Subject: Robot arms for the vocational colleges

We buy equipment for the public vocational colleges in our region, and are preparing a framework tender for 1,200 tabletop robots a year. Each is a seven-axis collaborative arm with a pen holder and a four-button control box. Pupils first program it to write characters, then take the pen off and handle parts.

We need 610 mm of reach from the shoulder to the tool face, with 5 kg at that face. Every joint must turn at 150°/s or faster, and the tool must return to a taught point within 0.1 mm. With the pen upright, the arm must write in front of itself on paper stacked up to 50 mm high, from 220 to 400 mm from the base axis. Our pens are ordinary 14 mm ones with a clip. They must press with 1 to 4 N, though the paper's height varies by 3 mm in all.

The benches have four M6 threads on a 95 mm circle. Sockets and plugs aside, the foot must stay within a 130 mm circle. Our grippers take six M4 screws on a 49 mm circle. The supply is 24 V DC and 200 W. Staff carry the robots between rooms, so arm, pen holder and box together may weigh 9.5 kg at most. The workshops are dusty and sometimes wet: IP54, please.

Pupils stand beside the arm, so ISO 10218-1 and the contact limits of ISO/TS 15066 apply, and nothing loose along it may catch a sleeve. The stop button must cut drive power without relying on software. When power fails, an arm at rest with its full load may sink 20 mm at the tool, no more. Our depot must be able to change one joint's drive with hand tools.

The designer's answer:

**What a level arm asks of each joint**

The worst static case is the arm held level with 5 kg at the tool face. At the shoulder the load gives 5 × 9.81 × 0.61 = 30 N m. The moving links add about 11 N m (an estimated 4.4 kg at a mean 260 mm), so J2 needs 41 N m.

I split the reach into 256 mm of upper arm, 210 mm of forearm and 144 mm from wrist to tool face. The elbow J4 then carries 17.4 N m of load, about 21 with its links. The wrist J6 carries 7.1, about 7.5 in all.

The roll joints see the same moments when the joint beyond them is bent sideways: 21 N m at J3 and 7.5 at J5. J1 is vertical and J7 lies on the load's axis, so gravity hardly turns either.

**A straight arm with crossing axes**

Many small arms set their joints side by side. A sideways step of one large module, 84 mm, would put 49 N × 0.084 m = 4.1 N m on a roll joint for nothing. Here the pitch modules lie across the limb, and the next link is cranked back to the centre line. J1, J2 and J3 meet at the shoulder, and J5, J6 and J7 at the wrist. J2's output bearing lies only 4.5 mm from the arm's middle plane.

With the pen upright on a 50 mm stack, the wrist axis stands 298 mm above the bench, 58 mm above the shoulder. Elbow travel of ±135° lets the shoulder-to-wrist distance run from 183 to 466 mm. That is 174 to 462 mm from the base axis, which covers the writing zone.

**Three sizes of one joint module**

One size for all seven joints would save drawings. But its bought gears, bearings and motors alone would add 7 × 566 − 2,448 = 1,514 g, and take the robot past 9.5 kg. So there are three sizes, for bores of 70, 60 and 50 mm.

| Joints | Highest need | Rated / peak | Motor × ratio |
|---|---|---|---|
| J1, J2 | 41 N m | 60 / 107 | 0.84 N m × 100 |
| J3, J4 | 21 N m | 30 / 56 | 0.5 N m × 80 |
| J5 to J7 | 7.5 N m | 10 / 23 | 0.2 N m × 80 |

The ratings need gear efficiencies of 71, 75 and 63%. At 3,000 rpm the joints turn at 180 and 225°/s.

A planetary gear with 3 arcminutes of play would move the tool 0.5 mm at full reach. A strain wave gear has next to no play and leaves a hole through its middle. Pilots 1.5 mm long, turned to grade 6, keep its parts centred. An 18-bit ring on the output resolves 610 × 2π / 262,144 = 0.015 mm at the tool.

One crossed roller bearing carries each output. J5's is the most loaded for its size: 12.7 N m on a 28 mm pitch circle gives 970 N with the direct load, against 3,100 N static.

The reaction torque leaves the large gear through three 3 mm spring pins on a 62 mm circle. At the 107 N m peak each takes 1,150 N, and they shear at 294 N m together.

**Holding the load without power**

A disc brake with its own coil would add its length to every joint. Instead, a six-toothed star sits on the motor shaft, and a sprung pin drops between its teeth when the solenoid loses power. With its spring and circlip the star takes 3.3 mm of length in the larger modules and 2.4 mm in the small one.

In the worst case the shaft turns one tooth pitch, 60°, before it is caught. That is 0.6° at J2 and 0.75° at J4 and J6: 6.4 + 4.6 + 1.9 = 13 mm at the tool. A disc spring clamps each star so that, at a friction of 0.15, it slips at about 84, 45 or 17 N m of joint torque. That is above the rated torque and below the gear's peak. At 0.2 it would be 112, 60 and 23 N m, no longer below the peak, so the friction must be measured and the springs matched to it before release.

**Wires through the middle**

Drives in the foot would send 18 phase wires through J1, besides brake and encoder leads. With a drive board in each joint, seven wires are enough: two pairs for power, a CAN pair and a brake release line. They make a 3.6 mm bundle in a 9 mm bore, so no cable runs outside the arm. They twist with the joint, which needs no slip ring at ±178°, or ±360° at J7.

The stop button has two normally closed contacts. One holds a relay in the drive supply, the other a transistor in series with it. Either contact also cuts the release line, which alone feeds the brake coils and wakes the gate drivers. No firmware is involved. When the arm brakes, a 4.7 ohm resistor on the bottom cover takes 26.4² / 4.7 = 148 W.

**Shells, rings and sheet at 1,200 a year**

The foot, three housings and three links are A356 sand castings with cores. In the housings and links the hollow turns from a barrel into a neck, and the foot's is wider than its mouth, so no straight die core could be drawn out. General walls are 3 mm, and 4.5 mm in the foot. At the elbow's collar, between a 66 mm groove and a 60 mm bore, 41 N m gives under 5 MPa before the screw holes. Tripled at a hole's edge, that is under 15 MPa, and A356 yields at 65 MPa or more even without heat treatment. Strength doesn't set the wall. Bores and joint faces are machined, and the outside is painted.

The module housings are rings, so they are turned and drilled. Those that carry gear torque are 7075-T6; motor housings and rear plates are 6061-T6. Stars, panel and cover are laser-cut, and the three end caps are moulded in ABS.

A silicone band covers each ring of radial screws. At each seam, foam presses a PTFE ring against the moving shell. Lip seals close the output bearings.

**Foot, tool face and pen**

The foot is 107 mm across and takes four M6 bolts on the 95 mm circle. The side edges of its port panel, with the screw heads, reach 59 mm from the axis. The 69 mm controller board enters through a 71 mm opening underneath. The tool end has six M4 threads on 49 mm.

The pen slides 4 mm in an acetal barrel, against a spring of 0.7 mm wire with seven coils. Its rate is 70,000 × 0.7⁴ / (8 × 10.3³ × 7) = 0.27 N/mm. Fitted 6 mm short of its free length, it presses with 1.6 N, rising to 2.7 N. The control box is a bought four-way station with 22 mm buttons.

**Building and repairing it**

Each module is built and tested on the bench, then slid into its shell up to a rim. A radial pin sets its angle and six radial screws hold it. The arm grows outward from the foot, and each harness plugs into the next drive. For a repair, the technician rolls the bands aside, undoes the radial screws, slides the next module out of its shell and unplugs the harness from it. At a pitch joint he also opens the cap, cuts the harness tie and undoes the axial screws. Then the shell between comes off, and the whole module is changed. At J7 only the tool end has to come off. At J1 the foot also has to be unbolted and its bottom cover opened, to unplug the harness below. The joint's zero is then set again.

**Check against the request**

- Reach and load: 610 mm, met. 5 kg: missed until gear sets that surely carry the ratings above are settled; motor heating to be tested. At J6 the load's centre may lie about 50 mm beyond the tool face.
- Speed: 180°/s at the slowest joints, met away from pupils. Near them, missed at full reach with 5 kg: even 150°/s means 1.6 m/s and ½ × 5 × 1.6² = 6.4 J, four times what the chest may take. The buyer must still be asked whether slower joints will do there. J2's speed with full load on 200 W is to be tested. The supply doesn't allow several loaded joints at full speed together.
- Return within 0.1 mm: to be tested.
- Writing zone: 174 to 462 mm at the highest stack, met.
- Pen force: 1.6 to 2.7 N over 4 mm, met.
- Bench and gripper patterns: met. Foot: within a 118 mm circle, met.
- Mass: 8.25 kg, met by estimate with the present gear sets. Longer ones would draw on the 1.25 kg in hand, and the mass must then be estimated again.
- Supply: 24 V, met. 200 W: missed at peaks. The controller's present limit lets the arm draw up to 24 A for a second, or 576 W, which a plain 200 W supply doesn't give. So the controller must be changed to hold the draw to 200 / 24 = 8.3 A by slowing the arm, at a cost in acceleration and perhaps in J2's speed with full load.
- IP54: to be tested.
- Sinking: to be tested. The star's teeth allow 13 mm; the pin's drop time and any slip of the star as it catches come on top.
- Stop without software, and no loose cable: met.
- ISO 10218-1 and contact limits: missed. Contact is sensed only from motor current, through the gear's friction. At full reach and 1.9 m/s the 5 kg load alone carries ½ × 5 × 1.9² = 9 J, and ISO/TS 15066 allows 1.6 J at the chest. Near pupils a two-channel safety monitor must hold the arm to a speed proven by contact measurements, which slows the work. The model below doesn't have this monitor. Its sensors, its circuit, that speed and the joints' stopping angles must be worked out before release.
- Joint change with hand tools: met.
- Volume: 1,200 a year suits these processes; not costed.

The weak spots come from my own choices, and stay open. J7's wires twist 360° in about 70 mm, some 5,140° a metre, only about 5% inside what they bear. J5's have the same small margin, and both need a cycling test. Travel limits are in software, with no hard stops. An overrun could trap a hand or tear the wires, so the safety monitor must also cut drive power early enough for each joint to stop within these limits. At J4's 56 N m peak, J5's bearing keeps a static safety of only about 1.2, where 1.5 is usual. J1 to J3 can load it as hard. Either J3's and J4's drives must be limited to about 45 N m, and J1's and J2's to match, or J5 needs a stronger bearing. The gear sets must really carry the ratings above; common short-cup sets of these sizes are rated at about half. That would be 30, 15 and 5 N m, too little for the 41, 21 and 7.5 needed. Unless a maker guarantees the ratings, high-torque sets with longer cups of the same diameters must go in, at a cost in mass and module length. Their ratings and their room for the cable tube must be checked first, and the modules and shells then drawn to their length, before release. The model has only the short cups.

design.py (build123d, millimetres) builds the pieces and their assembly, and ends with product, the parts list, where each made piece names the folder of its shop programs. Its other words: bodies: what moves as one, the first standing still; joins: how the copies of a body hold; joints: a tree, each at 0 in the pose drawn; stops: copies that meet at the end of a range; couples: gears, screws, belts and cables; springs: their two ends; order: each copy with the way it comes from, and how far; show: about six seconds of the product at work; stands: false if it is held, hung or bolted down; mounted: what a wall, door or bench holds; beside: lies by the product; yearly: how many are made in a year; spec: the ratings, loads, sizes and flows of such a product; drives: what moves each axis; tools: tool points with their payload; harnesses: wires and cables with their ends, holds and runs, cut to length; tolerances: datums, sizes and fits that matter, by piece. Part 1 of 3:

FILE: design.py
"""Seven-axis collaborative arm (610 mm reach, 5 kg) with a pen holder and a four-button control box."""
import math
from bisect import bisect
from types import SimpleNamespace as Sizes

from build123d import *


# ---- Skeleton and pose
SHOULDER_HEIGHT, UPPER_ARM, FOREARM, HAND = 240.5, 256, 210, 144
SEAM_1, SEAM_3, SEAM_5, SEAM_7 = 139.5, 149, 128, 116  # roll seams, from the table or from the pitch axis before
FOOT_YAW = -18
POSE = (39, 37, 0, 95, 0, 48, 0)
TRAVEL = (178, 130, 178, 135, 178, 128, 360)
SPEED = (180, 180, 225, 225, 225, 225, 225)

# ---- Fits and screws
SLIP, PRESS, BOND, SNUG, LEAD_IN = 0.04, 0.02, 0.06, 0.02, 0.4  # on diameter (SNUG: a bonded seat that centres); chamfer
ENCODER_PRESS = 0.03  # the fits that carry an angle to a reader: the cable tube in its flange, and the rings' hubs, which are bored H6
PILOT_FIT, SPIGOT = 0.01, 1.5  # play and length of the pilots that centre a reducer: four of them keep its mesh within 0.02
FOAM_T, GASKET_T, SLIDE_T = 1, 0.7, 0.5  # closed-cell silicone foam, as cut and as fitted; PTFE sheet
SEAM_GAP = GASKET_T + SLIDE_T
PITCH = {2: 0.4, 2.5: 0.45, 3: 0.5, 4: 0.7, 6: 1}
CLEAR = {2: 2.4, 2.5: 2.8, 3: 3.4, 4: 4.5, 6: 6.6}
CAP_HEAD = {2: 3.8, 2.5: 4.5, 3: 5.5, 4: 7, 6: 10}  # ISO 4762
SUNK_HEAD = 2.24  # ISO 10642, times the thread
HEAD_ROOM, PIN_ROOM = 0.5, 0.2  # on diameter: round a cap head in its counterbore, and round a pin that only passes through a piece

# ---- Joint modules; z runs from the output face toward the drive board
JOURNAL, BALL_OD, BALL_W, BALL_LIP = 15, 21, 4, 18.6  # bearing 6702, and the bore of the lips that locate it
SHAFT_BORE, CAM_SEAT, STAR_SEAT, STAR_BORE = 11.6, 14, 17, 17.2
BUSH_SEAT, BUSH_L = 12, 4  # the cable tube's bush stands on a shoulder in the motor shaft, 4 short of the encoder ring's press fit
BUSH_OVER, TUBE_UNDER = 0.05, 0.05  # its free bore over size, and the tube ground under size; pressing in closes it by 0.035, which leaves 0.065 of play
DOG_W, DOG_H = 3, 2  # the slot in the shaft's end that drives the wave generator
STAR_TEETH, CIRCLIP_T, DISC_D = 6, 1, 24
SHIM_T, END_FLOAT, NIP = 0.2, 0.03, 0.03  # shims are picked to leave the motor shaft this float, and to nip the output bearing's inner ring by this much
CLAMP_GAP = 0.15  # stays open between bearing housing and gear housing, so that their screws clamp the outer ring
PILLAR_H, PILLAR_START, READER_T, SPACER_H = 3, 50, 1, 4
MOTOR_RING_D, OUTPUT_RING_D, RING_HUB, READ_GAP, CHIP_W, CHIP_T = 21, 19, 13, 0.5, 3, 0.7
SHAFT_END, TUBE_END, TUBE_LIP = PILLAR_H - CHIP_T - READ_GAP, 6, 1  # the two ends lie so far behind the rear plate
HEADER_AT, HEADER_PINS, HEADER_PITCH = (-18.5, -3), 6, 1.27  # the reader's socket, in a row toward -Y
POWER_IN, BUS_IN = (12.75, -4.5), (-11, -9.5)  # mouths of a drive board's sockets
OUTLET_PITCH, SIGNAL_PITCH, SIGNAL_HOLE = 2.8, 1.6, 0.6  # its pads for the next joint
SIGNALS = ("CANH", "CANL", "RELEASE")
LEAD_HOLE, DOWEL, DOWEL_ANGLE, BOSS_T, SCREWS = 6, 3, 30, 3.5, 6
PLATE_SCREWS, PLATE_START, PLATE_T, DOWEL_L, DOWEL_IN, HUB_PIN_L, HUB_PIN_IN = 4, 65, 5, 8, 5, 12, 4
CLOCK_PIN, CLOCK_PIN_L, CLOCK_PIN_IN, KEYWAY, KEYWAY_R = 2.5, 6, 4.8, 2, 1.1  # the radial pin that clocks a module, and its keyway in the shell's wall
SEAL_W, GAP, RIM = 2.5, 0.5, 1.2  # RIM: the module's shoulder, which lands on the end of its shell
GROOVE, BAND_T, BAND_STRETCH = 1, 1.5, 0.55
PIN_SLOT, SOLENOID_HEX = 0.3, 2.5  # a spring pin's slot as fitted; the length of a solenoid's hexagon
BRACKET_T, BRACKET_STEM, BRACKET_HEAD, BRACKET_TURN, TIE_W = 1, 4, (7, 1.5), 240, 3  # the bracket that holds a harness on a roll joint's axis; room for its tie


def module(**given):
    """One size of joint module, with the stations of its stack."""
    m = Sizes(**given)
    m.brake = m.board.brake
    m.z_nose = m.flange + GAP
    m.z_bearing = m.z_nose + m.lip
    m.z_boss = m.z_bearing + m.roller[2]
    m.z_journal = m.z_boss - SPIGOT - NIP
    m.z_split = m.z_boss + SPIGOT - CLAMP_GAP
    m.z_motor = m.z_boss + m.cup
    m.z_spline = m.z_motor - m.spline
    m.z_wall = m.z_motor + m.wall
    m.z_stack = m.z_wall + GAP + m.winding
    m.z_stack_end = m.z_stack + m.stack
    m.z_star = m.z_stack_end + m.star_rise
    m.z_disc = m.z_star - m.disc[2]
    m.z_rear_ball = m.z_star + m.brake.t + CIRCLIP_T + m.brake.edge
    m.z_bush = m.z_rear_ball - BUSH_L
    m.z_plate = m.z_rear_ball + SPIGOT
    m.z_back = m.z_rear_ball + PLATE_T
    m.z_front_ball = m.z_motor + 2.5
    m.z_reader = m.z_back + PILLAR_H
    m.z_board = m.z_reader + READER_T + SPACER_H
    m.z_top = m.z_board + m.board.t
    m.z_seam = (m.rows[0] + m.rows[1]) / 2
    m.z_rim = m.z_seam + SEAM_GAP / 2
    m.z_clock = (m.flange - 2.2, m.z_rim + 1.6)
    m.z_clamp = m.z_boss + BOSS_T
    m.recess = m.z_clamp + m.clamp - m.hub_bolts[2] - 0.4
    m.tube, m.bore, m.case, m.plate_pcd = m.board.tube, m.board.tube - 2, m.d - 1, m.d - 5.5
    m.groove_r, m.relief_r = m.shell / 2 - GROOVE, m.d / 2 + RIM + 0.3
    return m


# Pin brakes: the star's thickness, radii and tooth width; the pin's place, size and stroke; the solenoid's thread, neck, plunger and body;
# its hexagon; its socket on the drive board, and the way that this faces; the angle at which its leads are laid, and their length;
# the shaft's edge behind the circlip, which the small brake's 80 N shear with only 3 MPa
BIG_BRAKE = Sizes(name="Brake", t=1.5, root=15.5, tip=19, tooth=4, r=18, angle=135, pin=3, stroke=2.5, nose=6, pitch=0.75, neck=0, core=5, d=9, top=12, watts=2,
                  flats=8, plug=(-23.2, -5.5, 90), leads=(215, 28), edge=1.4)
SMALL_BRAKE = Sizes(name="Small brake", t=0.8, root=12.2, tip=14.2, tooth=3, r=13.4, angle=145, pin=2, stroke=1.5, nose=4, pitch=0.5, neck=2.4, core=3.5, d=7, top=12, watts=1.2,
                    flats=6, plug=(-9.75, 16, 180), leads=(170, 22), edge=0.6)
BIG_BOARD = Sizes(name="Large", d=57, t=1.6, pillars=23, hole=9, tube=11, brake=BIG_BRAKE, phase_x=2.25, phase_r=23.5, phase_pitch=4.2, out_r=15, wire_hole=1.7,
                  outlets=("+24V", "GND"), bundle=3.6, grip=3.3)
SMALL_BOARD = Sizes(name="Small", d=48, t=1.2, pillars=18, hole=8, tube=10, brake=SMALL_BRAKE, phase_x=0.75, phase_r=18, phase_pitch=3, out_r=12.5, wire_hole=1.4,
                    outlets=("+24V_TOOL", "GND", "+24V_OUT"), bundle=3.2, grip=2.9)
# rows: the two rings of radial screws; radial: their thread and length; roller: bore, outside, width, static kN; bolts: count, thread, length, circle; pins: count, size, circle
# disc: the brake spring's thickness, free height, fitted height and N. At a friction of 0.15 the stars slip at 84, 45 and 17 N m of joint torque, between rated and peak.
# ring_pins: count, size, length and first angle of the spring pins that lock circular spline, gear housing and bearing housing together without play; they shear at 294, 174 and 94 N m.
# The ring bolts are class 12.9, tightened to 1.4 N m (M3) or 0.8 N m (M2.5). tie: how far beyond the flange a roll joint's harness is tied.
LARGE = module(name="Large", d=70, shell=80, band=7, rows=(5, 17), radial=(3, 10), clock=30, flange=9, lip=3, roller=(30, 55, 10, 8.36), seal=(38, 48), sink=5,
               frame=20, ratio=100, teeth_d=50.8, pilot=55, cup=16, spline=7, boss=34, clamp=4.5,
               hub_bolts=(8, 4, 25, 21.5), hub_pins=(4, 2.5, 24.8), ring_bolts=(12, 3, 30, 62), link_bolts=(SCREWS, 4, 12, 44),
               wall=6.5, stator=60, stack=13, winding=3, air=42, rotor=33, lead_r=26, liner=4.5, star_rise=3.5, disc=(0.5, 1.25, 0.8, 310),
               ring_pins=(3, 3, 20, 90), tie=10, board=BIG_BOARD, motor_nm=0.84, watts=264, rated=60, peak=107)
MEDIUM = module(name="Medium", d=60, shell=68, band=7, rows=(4.5, 16.5), radial=(3, 8), clock=30, flange=7.5, lip=3, roller=(25, 47, 10, 7), seal=(30, 42), sink=2.5,
                frame=17, ratio=80, teeth_d=43.2, pilot=47, cup=13.5, spline=6, boss=29, clamp=3.5,
                hub_bolts=(SCREWS, 3, 20, 18), hub_pins=(3, 3, 19.4), ring_bolts=(12, 2.5, 30, 53), link_bolts=(SCREWS, 3, 10, 37),
                wall=5.5, stator=50, stack=12, winding=2.5, air=35, rotor=26, lead_r=22.6, liner=3.5, star_rise=3, disc=(0.45, 1.15, 0.8, 205),
                ring_pins=(3, 2.5, 18, 90), tie=10, board=BIG_BOARD, motor_nm=0.5, watts=137, rated=30, peak=56)
SMALL = module(name="Small", d=50, shell=59, band=6, rows=(4, 16), radial=(2.5, 8), clock=15, flange=6.5, lip=2.5, roller=(20, 36, 8, 3.1), seal=(25, 32), sink=2.5,
               frame=14, ratio=80, teeth_d=35.6, pilot=38, cup=12, spline=5, boss=24, clamp=3,
               hub_bolts=(SCREWS, 2.5, 20, 15), hub_pins=(3, 2.5, 15), ring_bolts=(SCREWS, 2.5, 25, 43), link_bolts=(SCREWS, 3, 10, 30.5),
               wall=4.8, stator=40, stack=8, winding=2, air=26, rotor=17, lead_r=16, liner=3.5, star_rise=0.6, disc=(0.35, 0.9, 0.6, 80),
               ring_pins=(2, 2.5, 16, 45), tie=4.5, board=SMALL_BOARD, motor_nm=0.2, watts=63, rated=10, peak=23)
MODULES = (LARGE, LARGE, MEDIUM, MEDIUM, SMALL, SMALL, SMALL)
TOOL_GRIP, TOOL_TAIL, TAIL_GRIP = 1.7, 7, 2  # J7's grommet: its bore, its tail behind the drive board, and the length at its tip that grips

# ---- Shells; origin on the pitch axis, which is Y, with the limb along Z
WALL, WEB, DUCT_W, LEDGE, MOUTH = 3, 4, 22, 2, 0.3  # LEDGE: the floor that a roll joint's flange stops on; MOUTH: a seat's lead-in
SEAT_RUN = 8  # a housing's seat is bored so far past its collar, through any cast wall that lies in the module's way
TIE_PITCH, TIE_GROOVE = 5.5, 1.5  # two holes for a cable tie in a link's web, under the cap, and the groove that joins them behind it
CROWN, HUB_CROWN = 250, 320  # how a barrel's closed end and a hub's side are curved
CAP_LEAN, CAP_RIM, CAP_DOME, CAP_WALL, CAP_LEDGE = 7, 2.5, 3, 2, 6.5
# Neck rows: distance from the pitch axis, y from, y to, half width, fullness (2 is an ellipse)
SHOULDER = Sizes(roll=LARGE, pitch=LARGE, length=SHOULDER_HEIGHT - SEAM_1, face=-22, rear=77, edge=17, blend=16,
                 rows=[(0, 4, 68, 30, 2.2), (30, 4, 64, 30, 2.2), (46, 3, 56, 30, 2.2), (57, -1, 47, 31, 2.1), (68, -14, 42, 34, 2), (78, -34, 40, 37.5, 2), (89, -40, 40, 40, 2), (100, -40, 40, 40, 2)])
ELBOW = Sizes(roll=MEDIUM, pitch=MEDIUM, length=UPPER_ARM - SEAM_3, face=-15.5, rear=76, edge=12, blend=14,
              rows=[(0, 11, 70, 25, 2.2), (26, 11, 68, 25, 2.2), (40, 10, 61, 25, 2.2), (54, 4, 50, 26, 2.1), (68, -11, 40, 29, 2), (82, -29, 35, 33, 2), (95, -34, 34, 34, 2), (110, -34, 34, 34, 2)])
WRIST = Sizes(roll=SMALL, pitch=SMALL, length=FOREARM - SEAM_5, face=-17, rear=57.5, edge=10, blend=12,
              rows=[(0, 8, 52, 22, 2.2), (22, 8, 51, 23, 2.2), (35, 7, 47, 23, 2.2), (46, 2, 41, 24, 2.1), (56, -13, 36, 26, 2), (65, -27, 31, 28.5, 2), (73, -29.5, 29.5, 29.5, 2), (90, -29.5, 29.5, 29.5, 2)])
UPPER_LINK = Sizes(pitch=LARGE, roll=MEDIUM, length=SEAM_3, face=SHOULDER.face, front=-37, cap=68, edge=5, blend=14,
                   rows=[(0, -34, -16, 31, 3), (30, -38, -16, 31, 3), (46, -39, -15, 31, 2.9), (59, -38, -6, 31.5, 2.6), (69, -37, 15, 32, 2.3), (80, -36, 32, 33.5, 2.1), (96, -35, 34, 34, 2), (125, -34, 34, 34, 2), (150, -34, 34, 34, 2)])
FORE_LINK = Sizes(pitch=MEDIUM, roll=SMALL, length=SEAM_5, face=ELBOW.face, front=-28, cap=58, edge=4, blend=12,
                  rows=[(0, -26, -9, 24, 3), (26, -29, -9, 24, 3), (39, -30, -8, 24, 2.8), (51, -30, 1, 24, 2.5), (62, -29.5, 17, 26, 2.2), (73, -29.5, 27.5, 28.5, 2), (87, -29.5, 29.5, 29.5, 2), (130, -29.5, 29.5, 29.5, 2)])
HAND_LINK = Sizes(pitch=SMALL, roll=SMALL, length=SEAM_7, face=WRIST.face, front=-28.5, cap=51, edge=3.5, blend=10,
                  rows=[(0, -26, -10, 21, 3), (22, -29, -10, 21, 3), (35, -30, -9, 21, 2.8), (44, -29.5, -6, 22, 2.5), (52.5, -29.5, 8, 25, 2.2), (59, -29.5, 25, 28, 2), (69, -29.5, 29.5, 29.5, 2), (120, -29.5, 29.5, 29.5, 2)])

CAP_SCREWS, CAP_SCREW_IN, CAP_FLOOR, CAP_STOP = 3, 3.3, 1.5, 3.8

# ---- Foot; its port panel faces +X
FOOT_D, FOOT_FLANGE, FOOT_WALL = 107, 9, 4.5
EDGE_BREAK = 0.3  # round the sole, the panel's seat and both mouths of the bolt holes
FOOT_ROWS = [(FOOT_D / 2, 0), (52.8, 12), (48.5, 32), (44, 54), (41.8, 78), (40.7, 105)]  # radius, height
FOOT_PCD, FLUTE_D, FLUTE_DRAFT = 95, 11.5, 0.7  # four M6 bolts
PANEL_X, PANEL_W, PANEL_Z, PANEL_T, PANEL_SCREWS, WINDOW_W, WINDOW_R = 50, 54, 34, 2, 45, 45, 10.5
PORT_PITCH, PORT_D, PORT_FLAT, PORT_BACK, PLUG_END, WINDOW_DEPTH = 24, 16, 7.3, 10, 38, 15
SLEEVE_D, SLEEVE_TIP_D, SLEEVE_L, SLEEVE_IN = 10, 8.5, 26, 6  # the bend relief behind the control box's plug
SWITCH_BACK, VENT_D, GASKET_W = 22, 3, 2
COVER_D, COVER_T, COVER_SINK, COVER_PCD, FOOT_MOUTH = 86, 3, 3.2, 78.5, 71
COVER_ANGLES = (70, 160, 200, 290)
MAIN_BOARD_D, MAIN_BOARD_T, MAIN_BOARD_PCD, MAIN_PILLAR = 69, 1.6, 61, 8
DUMP, DUMP_AT, DUMP_HOLE, DUMP_LEGS = (21, 16, 5), (-15.5, 2), 5, (13, 10.2)  # the TO-247 braking resistor on the bottom cover: body, middle, screw, legs
MAIN_PLUGS = {"power": (14, 9), "arm": (-22, 7), "bus": (-22, -5), "io": (-2, -26), "switch": (2, 6), "lan": (12, -18)}

# ---- Tool end and pen; z runs from the flange toward the paper
TOOL_L = HAND - SEAM_7 - SMALL.z_seam
TOOL_PCD, TOOL_ROOM, TOOL_FLOOR, TOOL_LEDGE = 49, 41, 3.5, 6
TOOL_BOARD_D, TOOL_BOARD_T, TOOL_BOARD_PCD, TOOL_BOARD_START, SOCKET_ANGLE = 39, 1.2, 32, 145, 30
LEDGE_RELIEF = Sizes(r=15, w=8, depth=1, span=130)  # two arcs under the tool board's tracks: it rests on its bare rim and round its screws
KEY_Z, KEY_D, KEY_SEAT, KEY_THREAD, KEY_BACK, KEY_TRAVEL = 10.8, 13, 26.5, 8, 5.5, 0.8
SOCKET_SEAT, SOCKET_BACK, SOCKET_HEX, SOCKET_END = 28.5, 7.5, 3, 10
PEN_PLATE_T, HOLDER_D, HOLDER_TIP_D, HOLDER_END = 4, 25, 22, 78
HOLDER_SCREW_Z, HOLDER_SCREW_ANGLE = 14, 105
SPIGOT_END = 17
PEN_D, PEN_TOP, PEN_TIP, PEN_TRAVEL = 14, 32, 104, 4
CLIP_W, CLIP_START, CLIP_END, CLIP_R, CLIP_ANGLE = 3, 21, 42, 14.5, 240
PEN_SPRING = Sizes(wire=0.7, outer=11, coils=7, free=21)

# ---- On the table
PAPER, PAPER_AT = (219, 210, 42), (-270, -84)
BOX, BOX_AT, BOX_YAW, BOX_SPLIT, BOX_WALL, BOX_CORNER = (174, 64, 66), (18, -127), -2, 37, 2.5, 7
BUTTON_PITCH, BUTTON_D, BEZEL_D, BEZEL_H, BUTTON_DEPTH, BUTTON_TRAVEL, TERMINALS = 35, 22, 29.5, 10, 40, 3, 12
MUSHROOM_D, MUSHROOM_TOP, BLOCK_W = 34, 30, 10
GLAND_Z, GLAND_L, BOX_CABLE_D = 14, 17, 6.5
CABLE_LOOP = [(128, -33, 43), (146, -60, 26), (151, -98, 9), (142, -123, 10)]

STROKES = [
    (1.2, 0, 4.7, -22.9, -22, 4.5, 5.7, 19.5, -180),  # over the sheet
    (1.2, 1.7, -3.2, 3.9, -8, -1.5, 7.3, -1.9, 0), (0.25, 1.6, -4.7, -0.4, -4, 7.1, 3.6, -6.6, 0), (0.25, 1.7, -6.4, -4.2, 0, 15, 0, -10.8, 0), (0.25, 1.7, -8.1, -7.9, 4, 22.8, -3.6, -14.8, 0),  # the bar
    (0.25, 0, -15.3, -7.9, 4, 16.4, -3, -8.4, 0), (0.2, 1.6, -16.8, -3.2, 4, 13, -3.6, -9.7, 0), (0.25, 1.6, -9.2, -2.2, 2, 10.8, -1.8, -8.6, 0), (0.25, 1.9, -2.3, 0.9, 0, 4.4, 0, -5.2, 0), (0.25, 2, 2.2, 6.1, -2, -6.5, 1.8, 0.5, 0),  # the left-falling stroke
    (0.25, 0, -4.6, -1.8, 0, 4.4, 0, -2.6, 0), (0.2, 1.9, -7.6, -2, 2, 10.5, -1.8, -8.4, 0), (0.25, 1.9, -2.5, -2.9, 4, 12.5, -3.6, -9.4, 0), (0.25, 1.7, 2.8, -4.7, 6, 16.3, -5.4, -11.3, 0),  # the right-falling stroke
    (1.2, 0, -11.3, -15.1, 22, -5.8, -8.5, 22.6, 180),  # away
]


# ================================================================ Sculpted skins
def fair(rows):
    """A smooth curve through the rows that never overshoots them: gives values and slopes at any station."""
    stations = [r[0] for r in rows]
    rates = [[(v - u) / (b[0] - a[0]) for u, v in zip(a[1:], b[1:])] for a, b in zip(rows, rows[1:])]
    slopes = [rates[0], *([2 * p * q / (p + q) if p * q > 0 else 0 for p, q in zip(a, b)] for a, b in zip(rates, rates[1:])), rates[-1]]

    def at(s):
        k = min(max(bisect(stations, s) - 1, 0), len(rows) - 2)
        h = stations[k + 1] - stations[k]
        t = min(max((s - stations[k]) / h, 0), 1)
        terms = [(a, p, 3 * r - 2 * p - q, p + q - 2 * r) for a, r, p, q in zip(rows[k][1:], rates[k], slopes[k], slopes[k + 1])]
        return [a + h * t * (p + t * (b + t * c)) for a, p, b, c in terms], [p + t * (2 * b + 3 * t * c) for a, p, b, c in terms]
    return at


def barrel_side(shell):
    """The way along Y in which the barrel or hub lies from its mouth, and the y of that mouth."""
    m = shell.pitch
    return (1, shell.face + m.rows[1] + m.band / 2) if hasattr(shell, "rear") else (-1, shell.face + m.z_seam - SEAM_GAP / 2)


def collar_length(m):
    """From a seam to the far edge of the band beside it."""
    return m.rows[1] - m.z_seam + m.band / 2


def form(shell):
    """Depth outside the skin at a point: a round-edged barrel and an oval neck, blended where they meet."""
    side, mouth = barrel_side(shell)
    neck_at, radius = fair(shell.rows), shell.pitch.shell / 2

    def depth(x, y, s):
        (y0, y1, half, full), (d0, d1, dh, _) = neck_at(s)
        deep = (y1 - y0) / 2
        u, v = abs(x) / half + 1e-9, (y - y0) / deep - 1
        k = (u ** full + abs(v) ** full) ** (1 / full)
        gu, gv = (u / k) ** (full - 1), math.copysign((abs(v) / k) ** (full - 1), v)
        neck = max((k - 1) / math.hypot(gu / half, gv / deep, gu * u * dh / half + gv * (d0 + (v + 1) * (d1 - d0) / 2) / deep), -s)
        end = y - shell.rear + (x * x + s * s) / (2 * CROWN) if side > 0 else shell.front + 0.8 - y - s * math.tan(math.radians(CAP_LEAN))
        a, b = math.hypot(x, s) - radius + shell.edge + (side < 0) * min(y - mouth, 0) ** 2 / HUB_CROWN, end + shell.edge
        barrel = math.hypot(max(a, 0), max(b, 0)) + min(max(a, b), 0) - shell.edge
        blend = shell.blend * math.tanh((side * (y - mouth) + 3) / shell.blend) * math.tanh((max(s, 0) / radius * 1.6) ** 2)
        if side < 0:
            blend *= math.tanh((max(-end, 0) + 1.5) / shell.blend)
        return min(neck, barrel) - (max(blend - abs(neck - barrel), 0) ** 3 / (6 * blend ** 2) if blend > 0 else 0)
    return depth


def skin_sections(shell, wall, count=40, around=20):
    """Points of the sections, which stand square to the limb at its collar and fan round the throat to the barrel's mouth."""
    side, mouth = barrel_side(shell)
    depth, radius = form(shell), shell.pitch.shell / 2
    start, throat = shell.length - collar_length(shell.roll), radius + 5
    full = next(r[0] for r in shell.rows if r[2] - r[1] >= shell.roll.shell)
    if side > 0:
        sweep = fair([(0, start, 0), (0.08, (start + 2 * full) / 3 - 9, 0), (0.3, throat + 10, 0), (0.45, throat + 1, 12), (0.62, throat, 32), (0.82, throat, 54), (1, throat, 90)])
    else:
        sweep = fair([(0, start, 0), (0.17, min(full - 2, 98), 0), (0.47, throat + 13, 0), (0.62, throat + 1, 15), (0.78, throat, 54), (0.89, throat, 75), (1, throat, 90)])

    def within(*p):
        """Whether a point lies more than the wall under the skin, measured along the skin's normal."""
        here = depth(*p)
        if not wall or abs(here + wall) > 2:
            return here < -wall
        rise = [depth(*(v + 0.05 * (i == k) for i, v in enumerate(p))) - here for k in range(3)]
        return depth(*(v + wall * r / math.hypot(*rise) for v, r in zip(p, rise))) < 0 and here < 0.1 - wall
    for i in range(count + 1):
        (s, angle), _ = sweep(i / count)
        dy, ds = side * math.cos(math.radians(angle)), -math.sin(math.radians(angle))

        def reach(along, du, dx):
            inner, outer = 0, 3
            while depth(dx * outer, mouth + dy * (along + du * outer), s + ds * (along + du * outer)) < 0:
                outer += 3
            for _ in range(16):
                r = (inner + outer) / 2
                inner, outer = (r, outer) if within(dx * r, mouth + dy * (along + du * r), s + ds * (along + du * r)) else (inner, r)
            return inner
        seed = min(range(0, 60, 3), key=lambda u: depth(0, mouth + dy * u, s + ds * u))
        low, high = seed - reach(seed, -1, 0), seed + reach(seed, 1, 0)
        middle, wide, half = (low + high) / 2, reach((low + high) / 2, 0, 1), []
        for k in range(around + 1):
            way = Vector((high - low) / 2 * math.cos(math.pi * k / around), wide * math.sin(math.pi * k / around)).normalized()
            r = reach(middle, way.X, way.Y)
            half.append((r * way.Y, mouth + dy * (middle + r * way.X), -side * (s + ds * (middle + r * way.X))))
        yield half + [(-x, y, z) for x, y, z in half[-2:0:-1]]


def skin(shell, wall=0):
    """The shell's outer body, or with a wall the room inside it, as one loft."""
    wires = []
    for ring in skin_sections(shell, wall):
        n = len(ring)
        loop = Edge.make_spline(ring, periodic=True, parameters=list(range(n + 1)))
        ways = [Vector(loop.geom_adaptor().DN(k, 1)) for k in range(n)]
        quarters = []
        for k, step in zip(range(n // 8, n, n // 4), (1, 2, 1, 2)):  # unlike steps keep the loft from re-ordering the quarters
            quarters.append(Edge.make_spline([ring[(k + i) % n] for i in range(n // 4 + 1)], [ways[k] / step, ways[(k + n // 4) % n] / step],
                                             parameters=[i * step for i in range(n // 4 + 1)], scale=False))
        wires.append(Wire(quarters))
    return Solid.make_loft(wires)


# ================================================================ Sketches and cutters that many pieces share
UP = (Align.CENTER, Align.CENTER, Align.MIN)


def broken(points):
    """An outline of (radius, z) corners; a third number is the chamfer of that corner."""
    out = []
    for before, corner, after in zip(points[-1:] + points[:-1], points, points[1:] + points[:1]):
        for other in (before, after) if len(corner) > 2 else (None,):
            f = corner[2] / math.dist(corner[:2], other[:2]) if other else 0
            out.append((corner[0] + f * (other[0] - corner[0]), corner[1] + f * (other[1] - corner[1])) if other else corner)
    return out


def half_section(points):
    with BuildSketch(Plane.XZ, mode=Mode.PRIVATE) as sketch:
        with BuildLine():
            Polyline(*broken(points), close=True)
        make_face()
    return sketch.sketch


def ring_outline(bore, outside, z0, z1, chamfer=None):
    more = (chamfer,) if chamfer else ()
    return [(bore / 2, z0, *more), (outside / 2, z0, *more), (outside / 2, z1, *more), (bore / 2, z1, *more)]


def turned(points):
    with BuildPart() as part:
        revolve(half_section(points), Axis.Z)
    return part.part


def tapped(thread, depth):
    """A blind tapped hole from z = 0 downward, with the tap drill's run-out and point."""
    core, deep = (thread - PITCH[thread]) / 2, depth + 2 * PITCH[thread]
    return turned([(0, 1), (thread / 2, 1), (thread / 2, -depth), (core, -depth), (core, -deep), (0, -deep - 0.6 * core)])


def reamed(d, depth):
    """A blind reamed hole from z = 0 downward, with the pilot drill's run-out and point."""
    pilot = round(d - 0.2, 1) / 2
    return turned([(0, 1), (d / 2, 1), (d / 2, -depth), (pilot, -depth), (pilot, -depth - 0.7), (0, -depth - 0.7 - 0.36 * pilot)])


def countersunk(thread, depth):
    """A clearance hole for an ISO 10642 screw from z = 0 downward."""
    head, hole = SUNK_HEAD * thread / 2, CLEAR[thread] / 2
    return turned([(0, 1.5), (head + 1.5, 1.5), (hole, hole - head), (hole, -depth), (0, -depth)])  # the cone runs on and nicks the flanks of a band's groove


def polar(radius, angle):
    return radius * math.cos(math.radians(angle)), radius * math.sin(math.radians(angle))


def circle_of(count, pcd, start=0):
    return [polar(pcd / 2, start + 360 * k / count) for k in range(count)]


def on_face(points, z, way=1):
    """Places on a face square to Z, which looks along +Z or -Z."""
    return [Pos(x, y, z) * Rot(90 - 90 * way, 0, 0) for x, y in points]


def on_rim(radius, z, angles=range(0, 360, 360 // SCREWS)):
    """Places round a cylinder, looking outward."""
    return [Rot(0, 0, a) * Pos(radius, 0, z) * Rot(0, 90, 0) for a in angles]


def hub_holes(m):
    return circle_of(m.hub_bolts[0], m.hub_bolts[3])


def hub_pins(m):
    return circle_of(m.hub_pins[0], m.hub_pins[2], 180 / m.hub_bolts[0])


def ring_holes(m):
    return circle_of(m.ring_bolts[0], m.ring_bolts[3], 180 / m.ring_bolts[0])


def ring_pins(m):
    return circle_of(m.ring_pins[0], m.ring_bolts[3], m.ring_pins[3])


def link_holes(m):
    return circle_of(m.link_bolts[0], m.link_bolts[3])


def bracket_holes(m):
    return [link_holes(m)[k] for k in (1, -1)]


def dowel_hole(m):
    return polar(m.link_bolts[3] / 2, DOWEL_ANGLE)


def clock_place(m, way):
    """The pin that clocks a module's housing (1) or its output (-1) in a shell."""
    return on_rim(m.d / 2, m.z_clock[way > 0], [m.clock])[0]


def brake_spot(brake):
    return polar(brake.r, brake.angle)


def plate_holes(m):
    return circle_of(PLATE_SCREWS, m.plate_pcd, PLATE_START)


def pillar_holes(board):
    return circle_of(3, 2 * board.pillars, PILLAR_START)


def header_pins():
    return [(HEADER_AT[0], HEADER_AT[1] - k * HEADER_PITCH) for k in range(HEADER_PINS)]


def phase_pads(board):
    return [(board.phase_x + k * board.phase_pitch, board.phase_r) for k in (-1, 0, 1)]


def outlet_pads(board):
    return [(k * OUTLET_PITCH, -board.out_r) for k in range(len(board.outlets))]


def signal_pads(board):
    return [(-OUTLET_PITCH - k * SIGNAL_PITCH, -board.out_r) for k in range(len(SIGNALS))]


def radial_depth(m):
    """Thread in the output flange for a radial screw."""
    return m.radial[1] - (m.groove_r - m.d / 2) + 1


def ring_depth(m):
    """Thread in the motor housing for a through screw."""
    return m.z_nose + m.sink + m.ring_bolts[2] - m.z_motor + 0.8


# ================================================================ Joint module: made pieces
def output_flange_outline(m):
    recess, seat, journal = (m.hub_bolts[3] + CAP_HEAD[m.hub_bolts[1]] + 1) / 2, m.tube / 2, (m.roller[0] - PILOT_FIT) / 2
    return [(recess, 0, LEAD_IN), ((m.d - SLIP) / 2, 0, LEAD_IN), ((m.d - SLIP) / 2, m.flange, 0.3), (m.seal[0] / 2, m.flange), (m.seal[0] / 2, m.z_bearing, 0.3),
            (journal, m.z_bearing), (journal, m.z_journal, 0.3), (seat, m.z_journal, 0.3), (seat, m.recess + TUBE_LIP), (m.bore / 2, m.recess + TUBE_LIP), (m.bore / 2, m.recess), (recess, m.recess)]


def make_output_flange(m):
    with BuildPart() as flange:
        revolve(half_section(output_flange_outline(m)), Axis.Z)
        with Locations(*hub_holes(m)):
            Hole(CLEAR[m.hub_bolts[1]] / 2)
        with Locations(*on_face(hub_pins(m), m.z_journal)):
            add(reamed(m.hub_pins[1] + SNUG, DOWEL_IN), mode=Mode.SUBTRACT)
        with Locations(*link_holes(m)):
            Hole(m.link_bolts[1] / 2)
        with Locations(dowel_hole(m)):
            Hole((DOWEL - PRESS) / 2)
        with Locations(*on_rim(m.d / 2, m.rows[0])):
            add(tapped(m.radial[0], radial_depth(m)), mode=Mode.SUBTRACT)
        with Locations(clock_place(m, -1)):
            Hole((CLOCK_PIN - PRESS) / 2, CLOCK_PIN_IN)
    return flange.part


def bearing_housing_outline(m):
    seat, fit, rim = (m.roller[1] + PILOT_FIT) / 2, (m.d - SLIP) / 2, m.d / 2 + RIM
    return [(m.seal[1] / 2, m.z_nose, 0.3), (rim, m.z_nose, 0.3), (rim, m.z_rim), (fit, m.z_rim), (fit, m.z_split, LEAD_IN), (seat, m.z_split, 0.15), (seat, m.z_bearing), (m.seal[1] / 2, m.z_bearing)]


def make_bearing_housing(m):
    with BuildPart() as housing:
        revolve(half_section(bearing_housing_outline(m)), Axis.Z)
        with Locations(*on_face(ring_holes(m), m.z_nose, -1)):
            CounterBoreHole(CLEAR[m.ring_bolts[1]] / 2, (CAP_HEAD[m.ring_bolts[1]] + HEAD_ROOM) / 2, m.sink)
        with Locations(*ring_pins(m)):
            Hole(m.ring_pins[1] / 2)
        with Locations(*on_rim(m.d / 2, m.rows[1])):
            Hole(m.radial[0] / 2, m.d / 4)
        with Locations(clock_place(m, 1)):
            Hole((CLOCK_PIN - PRESS) / 2, CLOCK_PIN_IN)
    return housing.part


def gear_housing_outline(m):
    spigot, cup, floor = m.roller[1] / 2, m.teeth_d / 2 + 0.6, m.z_spline - SPIGOT - 0.2
    return [(m.seal[1] / 2, m.z_boss), (spigot, m.z_boss, 0.2), (spigot, m.z_boss + SPIGOT), (m.case / 2, m.z_boss + SPIGOT, 0.3), (m.case / 2, m.z_spline, 0.3),
            (m.pilot / 2, m.z_spline, 0.3), (m.pilot / 2, floor), (cup, floor), (cup, m.z_boss + 2.5, 1.1), (m.seal[1] / 2, m.z_boss + 2.5)]


def make_gear_housing(m):
    with BuildPart() as housing:
        revolve(half_section(gear_housing_outline(m)), Axis.Z)
        with Locations(*ring_holes(m)):
            Hole(CLEAR[m.ring_bolts[1]] / 2)
        with Locations(*ring_pins(m)):
            Hole(m.ring_pins[1] / 2)
    return housing.part


def clamp_ring_outline(m):
    return ring_outline(m.tube + 0.2, m.boss, m.z_clamp, m.z_clamp + m.clamp, 0.3)


def make_clamp_ring(m):
    """The nut of the flexspline's screws. It is pressed on one of the cup's pins before the reducer is closed; the others have room, and only keep it from swinging."""
    tight, *free = hub_pins(m)
    with BuildPart() as ring:
        revolve(half_section(clamp_ring_outline(m)), Axis.Z)
        with Locations(*hub_holes(m)):
            Hole(m.hub_bolts[1] / 2)
        with Locations(tight):
            Hole((m.hub_pins[1] - PRESS) / 2)
        with Locations(*free):
            Hole((m.hub_pins[1] + PIN_ROOM) / 2)
    return ring.part


def motor_housing_outline(m):
    relief, floor = m.stator / 2 - 1.2, m.z_motor + SPIGOT + 0.1
    return [(m.pilot / 2, m.z_motor, 0.3), (m.case / 2, m.z_motor, 0.3), (m.case / 2, m.z_plate, 0.3), (m.stator / 2, m.z_plate, 0.3), (m.stator / 2, m.z_stack), (relief, m.z_stack),
            (relief, m.z_wall), (BALL_OD / 2, m.z_wall, 0.3), (BALL_OD / 2, m.z_front_ball), (BALL_LIP / 2, m.z_front_ball), (BALL_LIP / 2, floor), (m.pilot / 2, floor)]


PLATE_SCREW_L, PLATE_THREAD = 8, 5.8


def make_motor_housing(m):
    with BuildPart() as housing:
        revolve(half_section(motor_housing_outline(m)), Axis.Z)
        with Locations(*on_face(ring_holes(m), m.z_motor, -1)):
            add(tapped(m.ring_bolts[1], ring_depth(m)), mode=Mode.SUBTRACT)
        with Locations(*on_face(plate_holes(m), m.z_plate)):
            add(tapped(2, PLATE_THREAD), mode=Mode.SUBTRACT)
    return housing.part


def rear_plate_outline(m):
    spigot, floor = (m.stator - PILOT_FIT) / 2, m.z_rear_ball + BALL_W + SHIM_T + END_FLOAT
    return [(BALL_OD / 2, m.z_rear_ball, 0.3), (spigot, m.z_rear_ball, 0.15), (spigot, m.z_plate), (m.case / 2, m.z_plate, 0.3),
            (m.case / 2, m.z_back, 0.3), (BALL_LIP / 2, m.z_back), (BALL_LIP / 2, floor), (BALL_OD / 2, floor)]


def make_rear_plate(m):
    """Its lip takes the wave generator's rearward thrust, as the motor housing's takes the forward one."""
    with BuildPart() as plate:
        revolve(half_section(rear_plate_outline(m)), Axis.Z)
        with Locations(*plate_holes(m)):
            Hole(CLEAR[2] / 2)
        with Locations(*pillar_holes(m.board)):
            Hole(1)
        with Locations((m.board.phase_x, m.lead_r)):
            Hole(LEAD_HOLE / 2)
        with Locations(brake_spot(m.brake)):
            Hole(m.brake.nose / 2)
    return plate.part


def circlip_groove(m):
    """DIN 471 17 x 1: root diameter, start and width."""
    return 16.2, m.z_star + m.brake.t - 0.1, CIRCLIP_T + 0.1


def motor_shaft_outline(m):
    cam, journal, seat, star, end = (CAM_SEAT - SNUG) / 2, (JOURNAL - SNUG) / 2, (m.rotor - BOND) / 2, (STAR_SEAT - BOND) / 2, m.z_back + SHAFT_END
    front = [(SHAFT_BORE / 2, m.z_spline), (cam, m.z_spline, 0.3), (cam, m.z_motor + 1), (journal, m.z_motor + 1), (journal, m.z_front_ball + BALL_W), (STAR_SEAT / 2, m.z_front_ball + BALL_W),
             (STAR_SEAT / 2, m.z_stack - 0.6), (seat + 1, m.z_stack - 0.6), (seat + 1, m.z_stack), (seat, m.z_stack)]
    shoulder = [(seat, m.z_disc, LEAD_IN), (star, m.z_disc)] if seat > star else []  # the small brake's spring stands on the rotor's yoke
    bush = [(BUSH_SEAT / 2, end, 0.3), (BUSH_SEAT / 2, m.z_bush), (SHAFT_BORE / 2, m.z_bush)]
    return front + shoulder + [(star, m.z_rear_ball), (journal, m.z_rear_ball), (journal, end, 0.3)] + bush


def make_motor_shaft(m):
    root, z, width = circlip_groove(m)
    with BuildPart() as shaft:
        revolve(half_section(motor_shaft_outline(m)), Axis.Z)
        with Locations((0, 0, m.z_spline)):
            Box(JOURNAL, DOG_W + SLIP, 2 * DOG_H, mode=Mode.SUBTRACT)
        revolve(half_section(ring_outline(root, STAR_SEAT + 1, z, z + width)), Axis.Z, mode=Mode.SUBTRACT)
    return shaft.part


def cable_tube_outline(m):
    start, end, seat, journal = m.recess + TUBE_LIP, m.z_back + TUBE_END, (m.tube + ENCODER_PRESS) / 2, (m.tube - TUBE_UNDER) / 2
    return [(m.bore / 2, start), (seat, start, 0.2), (seat, m.z_journal), (journal, m.z_journal + GAP), (journal, end, 0.2), (m.bore / 2, end)]


def make_cable_tube(m):
    """Ground in one holding and pressed into the output flange, so that it runs true: it carries the output's angle back to its encoder ring."""
    with BuildPart() as tube:
        revolve(half_section(cable_tube_outline(m)), Axis.Z)
    return tube.part


def bracket_heel(m):
    """Where the tie bracket's bend begins; its leg stands beside the harness."""
    return m.board.bundle / 2 + 2 * BRACKET_T


def bracket_foot(m):
    (x, y), _ = bracket_holes(m)
    with BuildSketch(mode=Mode.PRIVATE) as foot:
        with Locations((x, 0)):
            SlotCenterToCenter(2 * y, CAP_HEAD[m.link_bolts[1]] + 1.5, rotation=90)
            Rectangle(x - bracket_heel(m), BRACKET_STEM, align=(Align.MAX, Align.CENTER))
        with Locations(*bracket_holes(m)):
            Circle(CLEAR[m.link_bolts[1]] / 2, mode=Mode.SUBTRACT)
    return foot.sketch


def bracket_leg(m):
    """A stem along X from the end of the bend, and the head that keeps the tie on it."""
    stem = m.tie + TIE_W / 2 - 2 * BRACKET_T
    with BuildSketch(mode=Mode.PRIVATE) as leg:
        Rectangle(stem, BRACKET_STEM, align=(Align.MIN, Align.CENTER))
        with Locations((stem, 0)):
            RectangleRounded(BRACKET_HEAD[1], BRACKET_HEAD[0], 0.5, align=(Align.MIN, Align.CENTER))
    return leg.sketch


def make_tie_bracket(m):
    """Screwed to a roll joint's flange: the harness is tied to it on the bench, and only twists as the joint turns."""
    heel, knee = bracket_heel(m), 2 * BRACKET_T
    with BuildPart() as bracket:
        extrude(bracket_foot(m), BRACKET_T)
        with BuildSketch(Plane.YZ.offset(heel)):
            Rectangle(BRACKET_STEM, BRACKET_T, align=(Align.CENTER, Align.MIN))
        revolve(axis=Axis((heel, 0, knee), (0, 1, 0)), revolution_arc=90)
        extrude(Plane((heel - knee, 0, knee), x_dir=(0, 0, 1), z_dir=(1, 0, 0)) * bracket_leg(m), BRACKET_T)
    return bracket.part


def star_sketch(brake):
    with BuildSketch(mode=Mode.PRIVATE) as star:
        Circle(brake.root)
        with PolarLocations(brake.tip - 3, STAR_TEETH, brake.angle + 180 / STAR_TEETH):
            Rectangle(6, brake.tooth)
        fillet(star.vertices(), 0.5)
    return star.sketch


def make_brake_star(brake):
    with BuildPart() as star:
        extrude(star_sketch(brake), brake.t)
        Hole(STAR_BORE / 2)
    return star.part


def board_sketch(board, hole):
    with BuildSketch(mode=Mode.PRIVATE) as outline:
        Circle(board.d / 2)
        Circle(hole / 2, mode=Mode.SUBTRACT)
        with Locations(*pillar_holes(board)):
            Circle(1.1, mode=Mode.SUBTRACT)
        with Locations(brake_spot(board.brake)):
            Circle(board.brake.d / 2 + 0.5, mode=Mode.SUBTRACT)
    return outline.sketch


def make_drive_board(board):
    with BuildPart() as laminate:
        extrude(board_sketch(board, board.hole), board.t)
        with Locations(*phase_pads(board), *outlet_pads(board)):
            Hole(board.wire_hole / 2)
        with Locations(*signal_pads(board)):
            Hole(SIGNAL_HOLE / 2)
    return laminate.part


def band_bore(m):
    return 2 * (m.groove_r - BAND_STRETCH)


def make_band(m):
    """Drawn as cut, smaller than the groove that it is stretched into."""
    with BuildPart() as band:
        revolve(half_section(ring_outline(band_bore(m), band_bore(m) + 2 * BAND_T, -m.band / 2, m.band / 2)), Axis.Z)
    return band.part


def make_seam_ring(m):
    """Stuck to the fixed shell: it presses the slide ring on, and nothing rubs on it."""
    return make_ring_gasket(m.shell - 0.4, m.d + 2 * RIM + 0.2)


def make_slide_ring(m):
    """The running face of the seam's seal. It is captive on the module's rim, and the foam grips it harder than the shell that slides on it."""
    return make_ring_gasket(m.shell - 0.4, m.d + 2 * RIM + 0.2, thickness=SLIDE_T)


def close_fits(m):
    """Seats that are turned to grade 6, as diameter, station and band: those that centre the reducer, and the encoders' press fits."""
    half = SPIGOT / 2
    seats = {"output flange": [(m.tube, m.z_bearing, "H6")],
             "bearing housing": [(m.roller[1] + PILOT_FIT, m.z_boss, "JS6")],
             "gear housing": [(m.roller[1], m.z_boss + half, "js6"), (m.pilot, m.z_spline - half, "JS6")],
             "motor housing": [(m.pilot, m.z_motor + half, "JS6"), (m.stator, m.z_plate - half, "JS6")],
             "rear plate": [(m.stator - PILOT_FIT, m.z_plate - half, "js6")],
             "motor shaft": [(CAM_SEAT - SNUG, m.z_motor, "js6"), (JOURNAL - SNUG, m.z_back, "h6")]}
    return {f"{m.name} {piece}": {"features": [{"at": [round(d / 2, 3), 0, round(z, 2)], "size": band} for d, z, band in rows]} for piece, rows in seats.items()}


# ================================================================ Joint module: bought pieces
def make_bearing_ring(bore, outside, width, z, outer):
    """The inner ring carries the row of rollers or balls, as a ridge that runs in the outer ring's groove."""
    race, middle, row = (bore + outside) / 4 + 0.05 * outer, z + width / 2, min(width / 4, (outside - bore) / 8)
    seat = (outside if outer else bore) / 2
    return turned([(seat, z, 0.2), (race, z), (race, middle - row), (race + row, middle), (race, middle + row), (race, z + width), (seat, z + width, 0.2)])


def make_roller_ring(m, outer):
    return make_bearing_ring(*m.roller[:3], m.z_bearing, outer)


def make_ball_ring(outer):
    return make_bearing_ring(JOURNAL, BALL_OD, BALL_W, 0, outer)


def make_lip_seal(m):
    shaft, bore, z = m.seal[0] / 2, m.seal[1] / 2 + 0.1, m.z_nose
    return turned([(shaft + 0.8, z), (bore, z), (bore, z + SEAL_W), (bore - 1, z + SEAL_W), (bore - 1, z + 0.8), (shaft + 1.4, z + 0.8), (shaft + 0.5, z + 2), (shaft - 0.15, z + 1.6)])


def make_circular_spline(m):
    teeth, pilot, z0, z1 = m.teeth_d / 2 + 0.05, (m.pilot - PILOT_FIT) / 2, m.z_spline - SPIGOT, m.z_motor + SPIGOT
    with BuildPart() as ring:
        revolve(half_section([(teeth, z0), (pilot, z0, 0.15), (pilot, m.z_spline), (m.case / 2, m.z_spline, 0.3), (m.case / 2, m.z_motor, 0.3),
                              (pilot, m.z_motor), (pilot, z1, 0.15), (teeth, z1)]), Axis.Z)
        with Locations(*ring_holes(m)):
            Hole(CLEAR[m.ring_bolts[1]] / 2)
        with Locations(*ring_pins(m)):
            Hole(m.ring_pins[1] / 2)
    return ring.part


def make_flexspline(m):
    """Its boss is centred in the output bearing's inner ring, and clamps that ring through a shim."""
    r, bore, pilot, face, shoulder = m.teeth_d / 2, m.tube / 2 + 0.1, (m.roller[0] - PILOT_FIT) / 2, m.z_boss - SPIGOT, m.z_boss + SHIM_T
    with BuildPart() as cup:
        revolve(half_section([(bore, face, 0.3), (pilot, face, 0.2), (pilot, shoulder), (m.boss / 2, shoulder), (m.boss / 2, m.z_clamp - 0.5), (r - 0.3, m.z_clamp - 0.5, 0.6),
                              (r - 0.3, m.z_spline), (r, m.z_spline), (r, m.z_motor), (r - 0.8, m.z_motor), (r - 0.8, m.z_clamp, 0.4), (bore, m.z_clamp)]), Axis.Z)
        with Locations(*hub_holes(m)):
            Hole(CLEAR[m.hub_bolts[1]] / 2)
        with Locations(*hub_pins(m)):
            Hole((m.hub_pins[1] - PRESS) / 2)
    return cup.part


def make_wave_generator(m):
    r, z0, z1 = m.teeth_d / 2 - 0.85, m.z_spline, m.z_motor
    with BuildPart() as cam:
        revolve(half_section([(CAM_SEAT / 2, z0), (r - 4, z0), (r - 4, z0 + 1), (r - 1, z0 + 1), (r - 1, z0), (r, z0, 0.3), (r, z1, 0.3), (r - 1, z1), (r - 1, z1 - 1), (r - 4, z1 - 1), (r - 4, z1),
                              (CAM_SEAT / 2 + 2, z1), (CAM_SEAT / 2 + 2, z1 + 1), (CAM_SEAT / 2, z1 + 1, 0.3)]), Axis.Z)
        with BuildSketch(Plane.XY.offset(z0)):
            Rectangle(JOURNAL, DOG_W)
            Circle(SHAFT_BORE / 2, mode=Mode.SUBTRACT)
        extrude(amount=DOG_H - 0.2)
    return cam.part


def make_stator(m):
    inner, outer, stack, z0, z1 = m.air / 2 + 1.8, m.stator / 2 - 1.6, (m.stator - SLIP) / 2, m.z_stack, m.z_stack_end
    with BuildPart() as stator:
        revolve(half_section([(m.air / 2, z0), (inner, z0), (inner, z0 - m.winding, 0.7), (outer, z0 - m.winding, 0.7), (outer, z0), (stack, z0), (stack, z1), (outer, z1),
                              (outer, z1 + m.winding, 0.7), (inner, z1 + m.winding, 0.7), (inner, z1), (m.air / 2, z1)]), Axis.Z)
        with Locations((0, 0, z0)):
            with PolarLocations(m.air / 2, 18):
                Box(2.4, 1.2, m.stack, align=UP, mode=Mode.SUBTRACT)
    return stator.part

def make_rotor(m):
    with BuildPart() as rotor:
        revolve(half_section(ring_outline(m.rotor, m.air - 1, m.z_stack, m.z_stack_end)), Axis.Z)
        with Locations((0, 0, m.z_stack)):
            with PolarLocations(m.air / 2 - 0.5, 20):
                Box(4, 0.5, m.stack, align=UP, mode=Mode.SUBTRACT)
    return rotor.part


def make_washer(bore, outside, height):
    return turned(ring_outline(bore, outside, 0, height))


def make_tube_bush(board):
    return make_washer(board.tube + BUSH_OVER, BUSH_SEAT + 2 * PRESS, BUSH_L)


def make_output_shim(m):
    return make_washer(m.roller[0] + 0.1, m.boss, SHIM_T)


def make_brake_spring(m):
    """Presses the star against its circlip, so that it slips when the pin falls in at speed; drawn at its free height, into the star."""
    (t, free), bore = m.disc[:2], STAR_BORE / 2
    return turned([(bore, 0), (DISC_D / 2, free - t), (DISC_D / 2, free), (bore, t)])


def make_clip(root, outside, thickness, mouth):
    with BuildPart() as clip:
        revolve(half_section(ring_outline(root, outside, 0, thickness)), Axis.Z)
        with Locations((outside / 2, 0, 0)):
            Box(outside, mouth, thickness, align=UP, mode=Mode.SUBTRACT)
    return clip.part


def make_solenoid(brake):
    """Its spring throws the pin into the star's path when the power is off; drawn powered. The small one has a neck that passes the motor's encoder ring.
    Its leads leave the middle of its end, so they reach their socket wherever the thread stops, and pass straight through a nut driver and both boards."""
    hole, nose, core, floor = brake.pin / 2 + 0.03, brake.nose / 2, brake.core / 2 + 0.05, brake.neck + 3 - brake.stroke
    neck = [(nose + 0.5, 0), (nose + 0.5, brake.neck)] if brake.neck else []
    with BuildPart() as coil:
        revolve(half_section([(hole, -4), (nose, -4), (nose, 0), *neck, (brake.d / 2, brake.neck), (brake.d / 2, brake.top, 0.4), (0, brake.top),
                              (0, brake.neck + 7), (core, brake.neck + 7), (core, floor), (hole, floor)]), Axis.Z)
        with BuildSketch(Plane.XY.offset(brake.top)):
            Circle(brake.d)
            RegularPolygon(brake.flats / 2, 6, major_radius=False, mode=Mode.SUBTRACT)
        extrude(amount=-SOLENOID_HEX, mode=Mode.SUBTRACT)
    return coil.part


def make_brake_pin(m):
    brake = m.brake
    tip, plunger = m.z_star - m.z_back + brake.stroke, brake.neck + 3
    return turned([(0, tip), (brake.pin / 2, tip, brake.pin / 10), (brake.pin / 2, plunger), (brake.core / 2, plunger), (brake.core / 2, plunger + 4), (0, plunger + 4)])


def make_motor_ring():
    """Its steel hub is pressed on the journal, up to the rear bearing's inner ring, while the shaft's other end stands on an anvil."""
    bore, hub, foot = (JOURNAL - SNUG - ENCODER_PRESS) / 2, STAR_SEAT / 2, BALL_W - PLATE_T
    return turned([(bore, foot), (hub, foot), (hub, 0.3), (MOTOR_RING_D / 2, 0.3), (MOTOR_RING_D / 2, SHAFT_END), (bore, SHAFT_END)])


def make_output_ring(board):
    """Its steel hub is pressed on the cable tube, up to a lip; its track looks back at the reader."""
    bore, track, top = (board.tube - TUBE_UNDER - ENCODER_PRESS) / 2, PILLAR_H + READER_T + CHIP_T + READ_GAP, TUBE_END + 0.4
    return turned([(bore, SHAFT_END + GAP), (RING_HUB / 2, SHAFT_END + GAP), (RING_HUB / 2, track), (OUTPUT_RING_D / 2, track), (OUTPUT_RING_D / 2, top),
                   (bore - 1, top, 0.3), (bore - 1, TUBE_END), (bore, TUBE_END)])


def make_reader(board):
    """It lies between the two rings, with a chip on each side, away from the solenoid; the drive board plugs into its socket."""
    with BuildPart() as reader:
        extrude(board_sketch(board, RING_HUB + 0.8), READER_T)
        with Locations((board.phase_x, board.d / 2, 0)):
            Box(14, 2 * (board.d / 2 - board.phase_r + 5), READER_T, align=UP, mode=Mode.SUBTRACT)
        with Locations(((MOTOR_RING_D - CHIP_W) / 2, 0, -CHIP_T), (0, -(RING_HUB + CHIP_W + 1) / 2, READER_T)):
            Box(CHIP_W, CHIP_W, CHIP_T, align=UP)
        with Locations(*on_face(header_pins(), READER_T)):
            Box(2, HEADER_PITCH, 2.2, align=UP)
            Box(0.6, 0.6, 5, mode=Mode.SUBTRACT)
    return reader.part


def make_tube_grommet(board):
    r = board.tube / 2
    return turned([(r - 1.7, -1, 0.4), (r, -1, 0.3), (r, 0), (r - 0.85, 0), (r - 0.85, 3), (r - 1.7, 3)])


def make_lead_grommet(length):
    r = LEAD_HOLE / 2
    return turned([(r - 0.6, -length), (r + 0.15, -length), (r + 0.15, 0), (r + 0.7, 0), (r + 0.7, 0.8), (r - 0.6, 0.8, 0.4)])


def grommet_rim(board):
    r = board.hole / 2
    return [(r + 0.7, -0.8), (r + 0.7, 0), (r, 0), (r, board.t), (r + 0.7, board.t), (r + 0.7, board.t + 0.8)]


def make_board_grommet(board):
    return turned([(board.grip / 2, -0.8, 0.4), *grommet_rim(board), (board.grip / 2, board.t + 0.8, 0.4)])


def make_tool_grommet(board):
    """The wires turn freely in its tail, which lengthens the stretch that takes J7's twist."""
    grip, tip = TOOL_GRIP / 2, board.t + TOOL_TAIL
    return turned([(grip + 0.7, -0.8, 0.4), *grommet_rim(board), (grip + 2.5, board.t + 0.8), (grip + 1.3, tip, 0.5), (grip, tip, 0.3), (grip, tip - TAIL_GRIP), (grip + 0.7, tip - TAIL_GRIP - 0.7)])


# ================================================================ Cast shells
def pitch_place(shell):
    """The pitch module in its housing or link."""
    return Plane((0, shell.face, 0), x_dir=(-1, 0, 0), z_dir=(0, 1, 0)).location


def roll_place(m, seam):
    """The roll module whose seam lies at that height."""
    return Pos(0, 0, seam + m.z_seam) * Rot(0, 180, 0)


def cap_place(link):
    return Pos(0, link.front, 0) * Rot(90 + CAP_LEAN, 0, 0)


def cap_holes(link):
    return circle_of(CAP_SCREWS, link.cap - 2 * CAP_SCREW_IN, -90)


def web_hole(m):
    return m.link_bolts[3] - CAP_HEAD[m.link_bolts[1]] - 4


def tie_radius(link):
    return link.cap / 2 - CAP_LEDGE - TIE_W


def tie_holes(link):
    """The tie is threaded through them before the link goes on, and closed through the cap's window."""
    return [(side * TIE_PITCH / 2, tie_radius(link)) for side in (-1, 1)]


def collars(shell):
    """The ends that take radial screws: place, module, and 1 round its housing or -1 round its output."""
    if barrel_side(shell)[0] > 0:
        return [(roll_place(shell.roll, -shell.length), shell.roll, -1), (pitch_place(shell), shell.pitch, 1)]
    return [(roll_place(shell.roll, shell.length), shell.roll, 1)]


def from_seam(m, way, points):
    return [(r, m.z_seam + way * z, *more) for r, z, *more in points]


def collar_outline(m, way):
    """The pale lip beside the seam and the groove for the band."""
    end, lip, deep = SEAM_GAP / 2, collar_length(m) - m.band, collar_length(m) + 1
    return from_seam(m, way, [(0, end), (m.shell / 2, end), (m.shell / 2, lip), (m.groove_r, lip), (m.groove_r, deep), (0, deep)])


def seat_depth(m, way):
    """A housing's seat is open behind; an output's ends in a floor."""
    return collar_length(m) + SEAT_RUN if way > 0 else m.z_seam


def seat_outline(m, way, stock=0, deep=None):
    """The bore for a module; round an output it is relieved where it passes the module's fixed rim."""
    r, deep = m.d / 2 - stock, deep or seat_depth(m, way) - stock * (way < 0)
    start = SEAM_GAP / 2 if way > 0 else m.z_seam - m.flange
    relief = [(r + MOUTH, -1)] if way > 0 else [(m.relief_r, -1), (m.relief_r, start)]
    mouth = [(r, -15)] if stock else [*relief, (r + MOUTH, start), (r, start + MOUTH)]
    return from_seam(m, way, [(0, mouth[0][1]), *mouth, (r, deep), (0, deep)])


def keyway_depth(m, way):
    return abs(m.z_clock[way > 0] - m.z_seam) + CLOCK_PIN / 2 + 0.25


def keyway(m, way):
    """The way for a module's clocking pin, from the seam on."""
    with BuildPart() as slot:
        with BuildSketch(Plane.XY.offset(m.z_seam)):
            with PolarLocations(m.d / 2, 1, m.clock):
                RectangleRounded(2 * KEYWAY, CLOCK_PIN + SLIP, KEYWAY_R)
        extrude(amount=way * keyway_depth(m, way))
    return slot.part


def shell_body(shell):
    """The outside of a housing or link."""
    with BuildPart() as body:
        add(skin(shell))
        for place, m, way in collars(shell):
            with Locations(place):
                add(turned(collar_outline(m, way)))
        if barrel_side(shell)[0] < 0:
            with Locations(cap_place(shell)):
                add(turned(ring_outline(0, shell.cap, -4, 0)))
    return body.part


def shell_room(shell, stock=0):
    """The hollow of a housing or link; with stock it is the sand core and its prints."""
    with BuildPart() as room:
        add(skin(shell, WALL))
        for place, m, way in collars(shell):
            land = collar_length(m) + 1 if way > 0 else m.z_seam + LEDGE
            with Locations(place):
                add(turned(from_seam(m, way, [(m.d / 2 - LEDGE, 0), (m.shell / 2, 0), (m.shell / 2, land + 4), (m.d / 2 - LEDGE, land)])), mode=Mode.SUBTRACT)
                add(turned(from_seam(m, way, ring_outline(0, m.d - 2 * LEDGE, 0, land))))
                add(turned(seat_outline(m, way, stock)))
        if barrel_side(shell)[0] < 0:
            m = shell.pitch
            with BuildPart(mode=Mode.PRIVATE) as hub:
                Cylinder(m.shell / 2 - 1, m.shell)
                with Locations((0, 0, -WEB + 0.5)):
                    Box(DUCT_W, m.shell, m.shell, align=(Align.CENTER, Align.MIN, Align.MAX), mode=Mode.SUBTRACT)
                with Locations((0, 0, -WEB - stock)):
                    Cylinder(shell.cap / 2 - CAP_LEDGE, WEB, align=UP)
            with Locations(pitch_place(shell)):
                add(hub.part, mode=Mode.SUBTRACT)
                add(turned(ring_outline(0, shell.cap - 2 * CAP_LEDGE - 2 * stock, -35, -WEB - stock)))
                add(turned(ring_outline(0, web_hole(m), -WEB - 2, 2)))
                add(turned(seat_outline(m, -1, stock)))
    return room.part
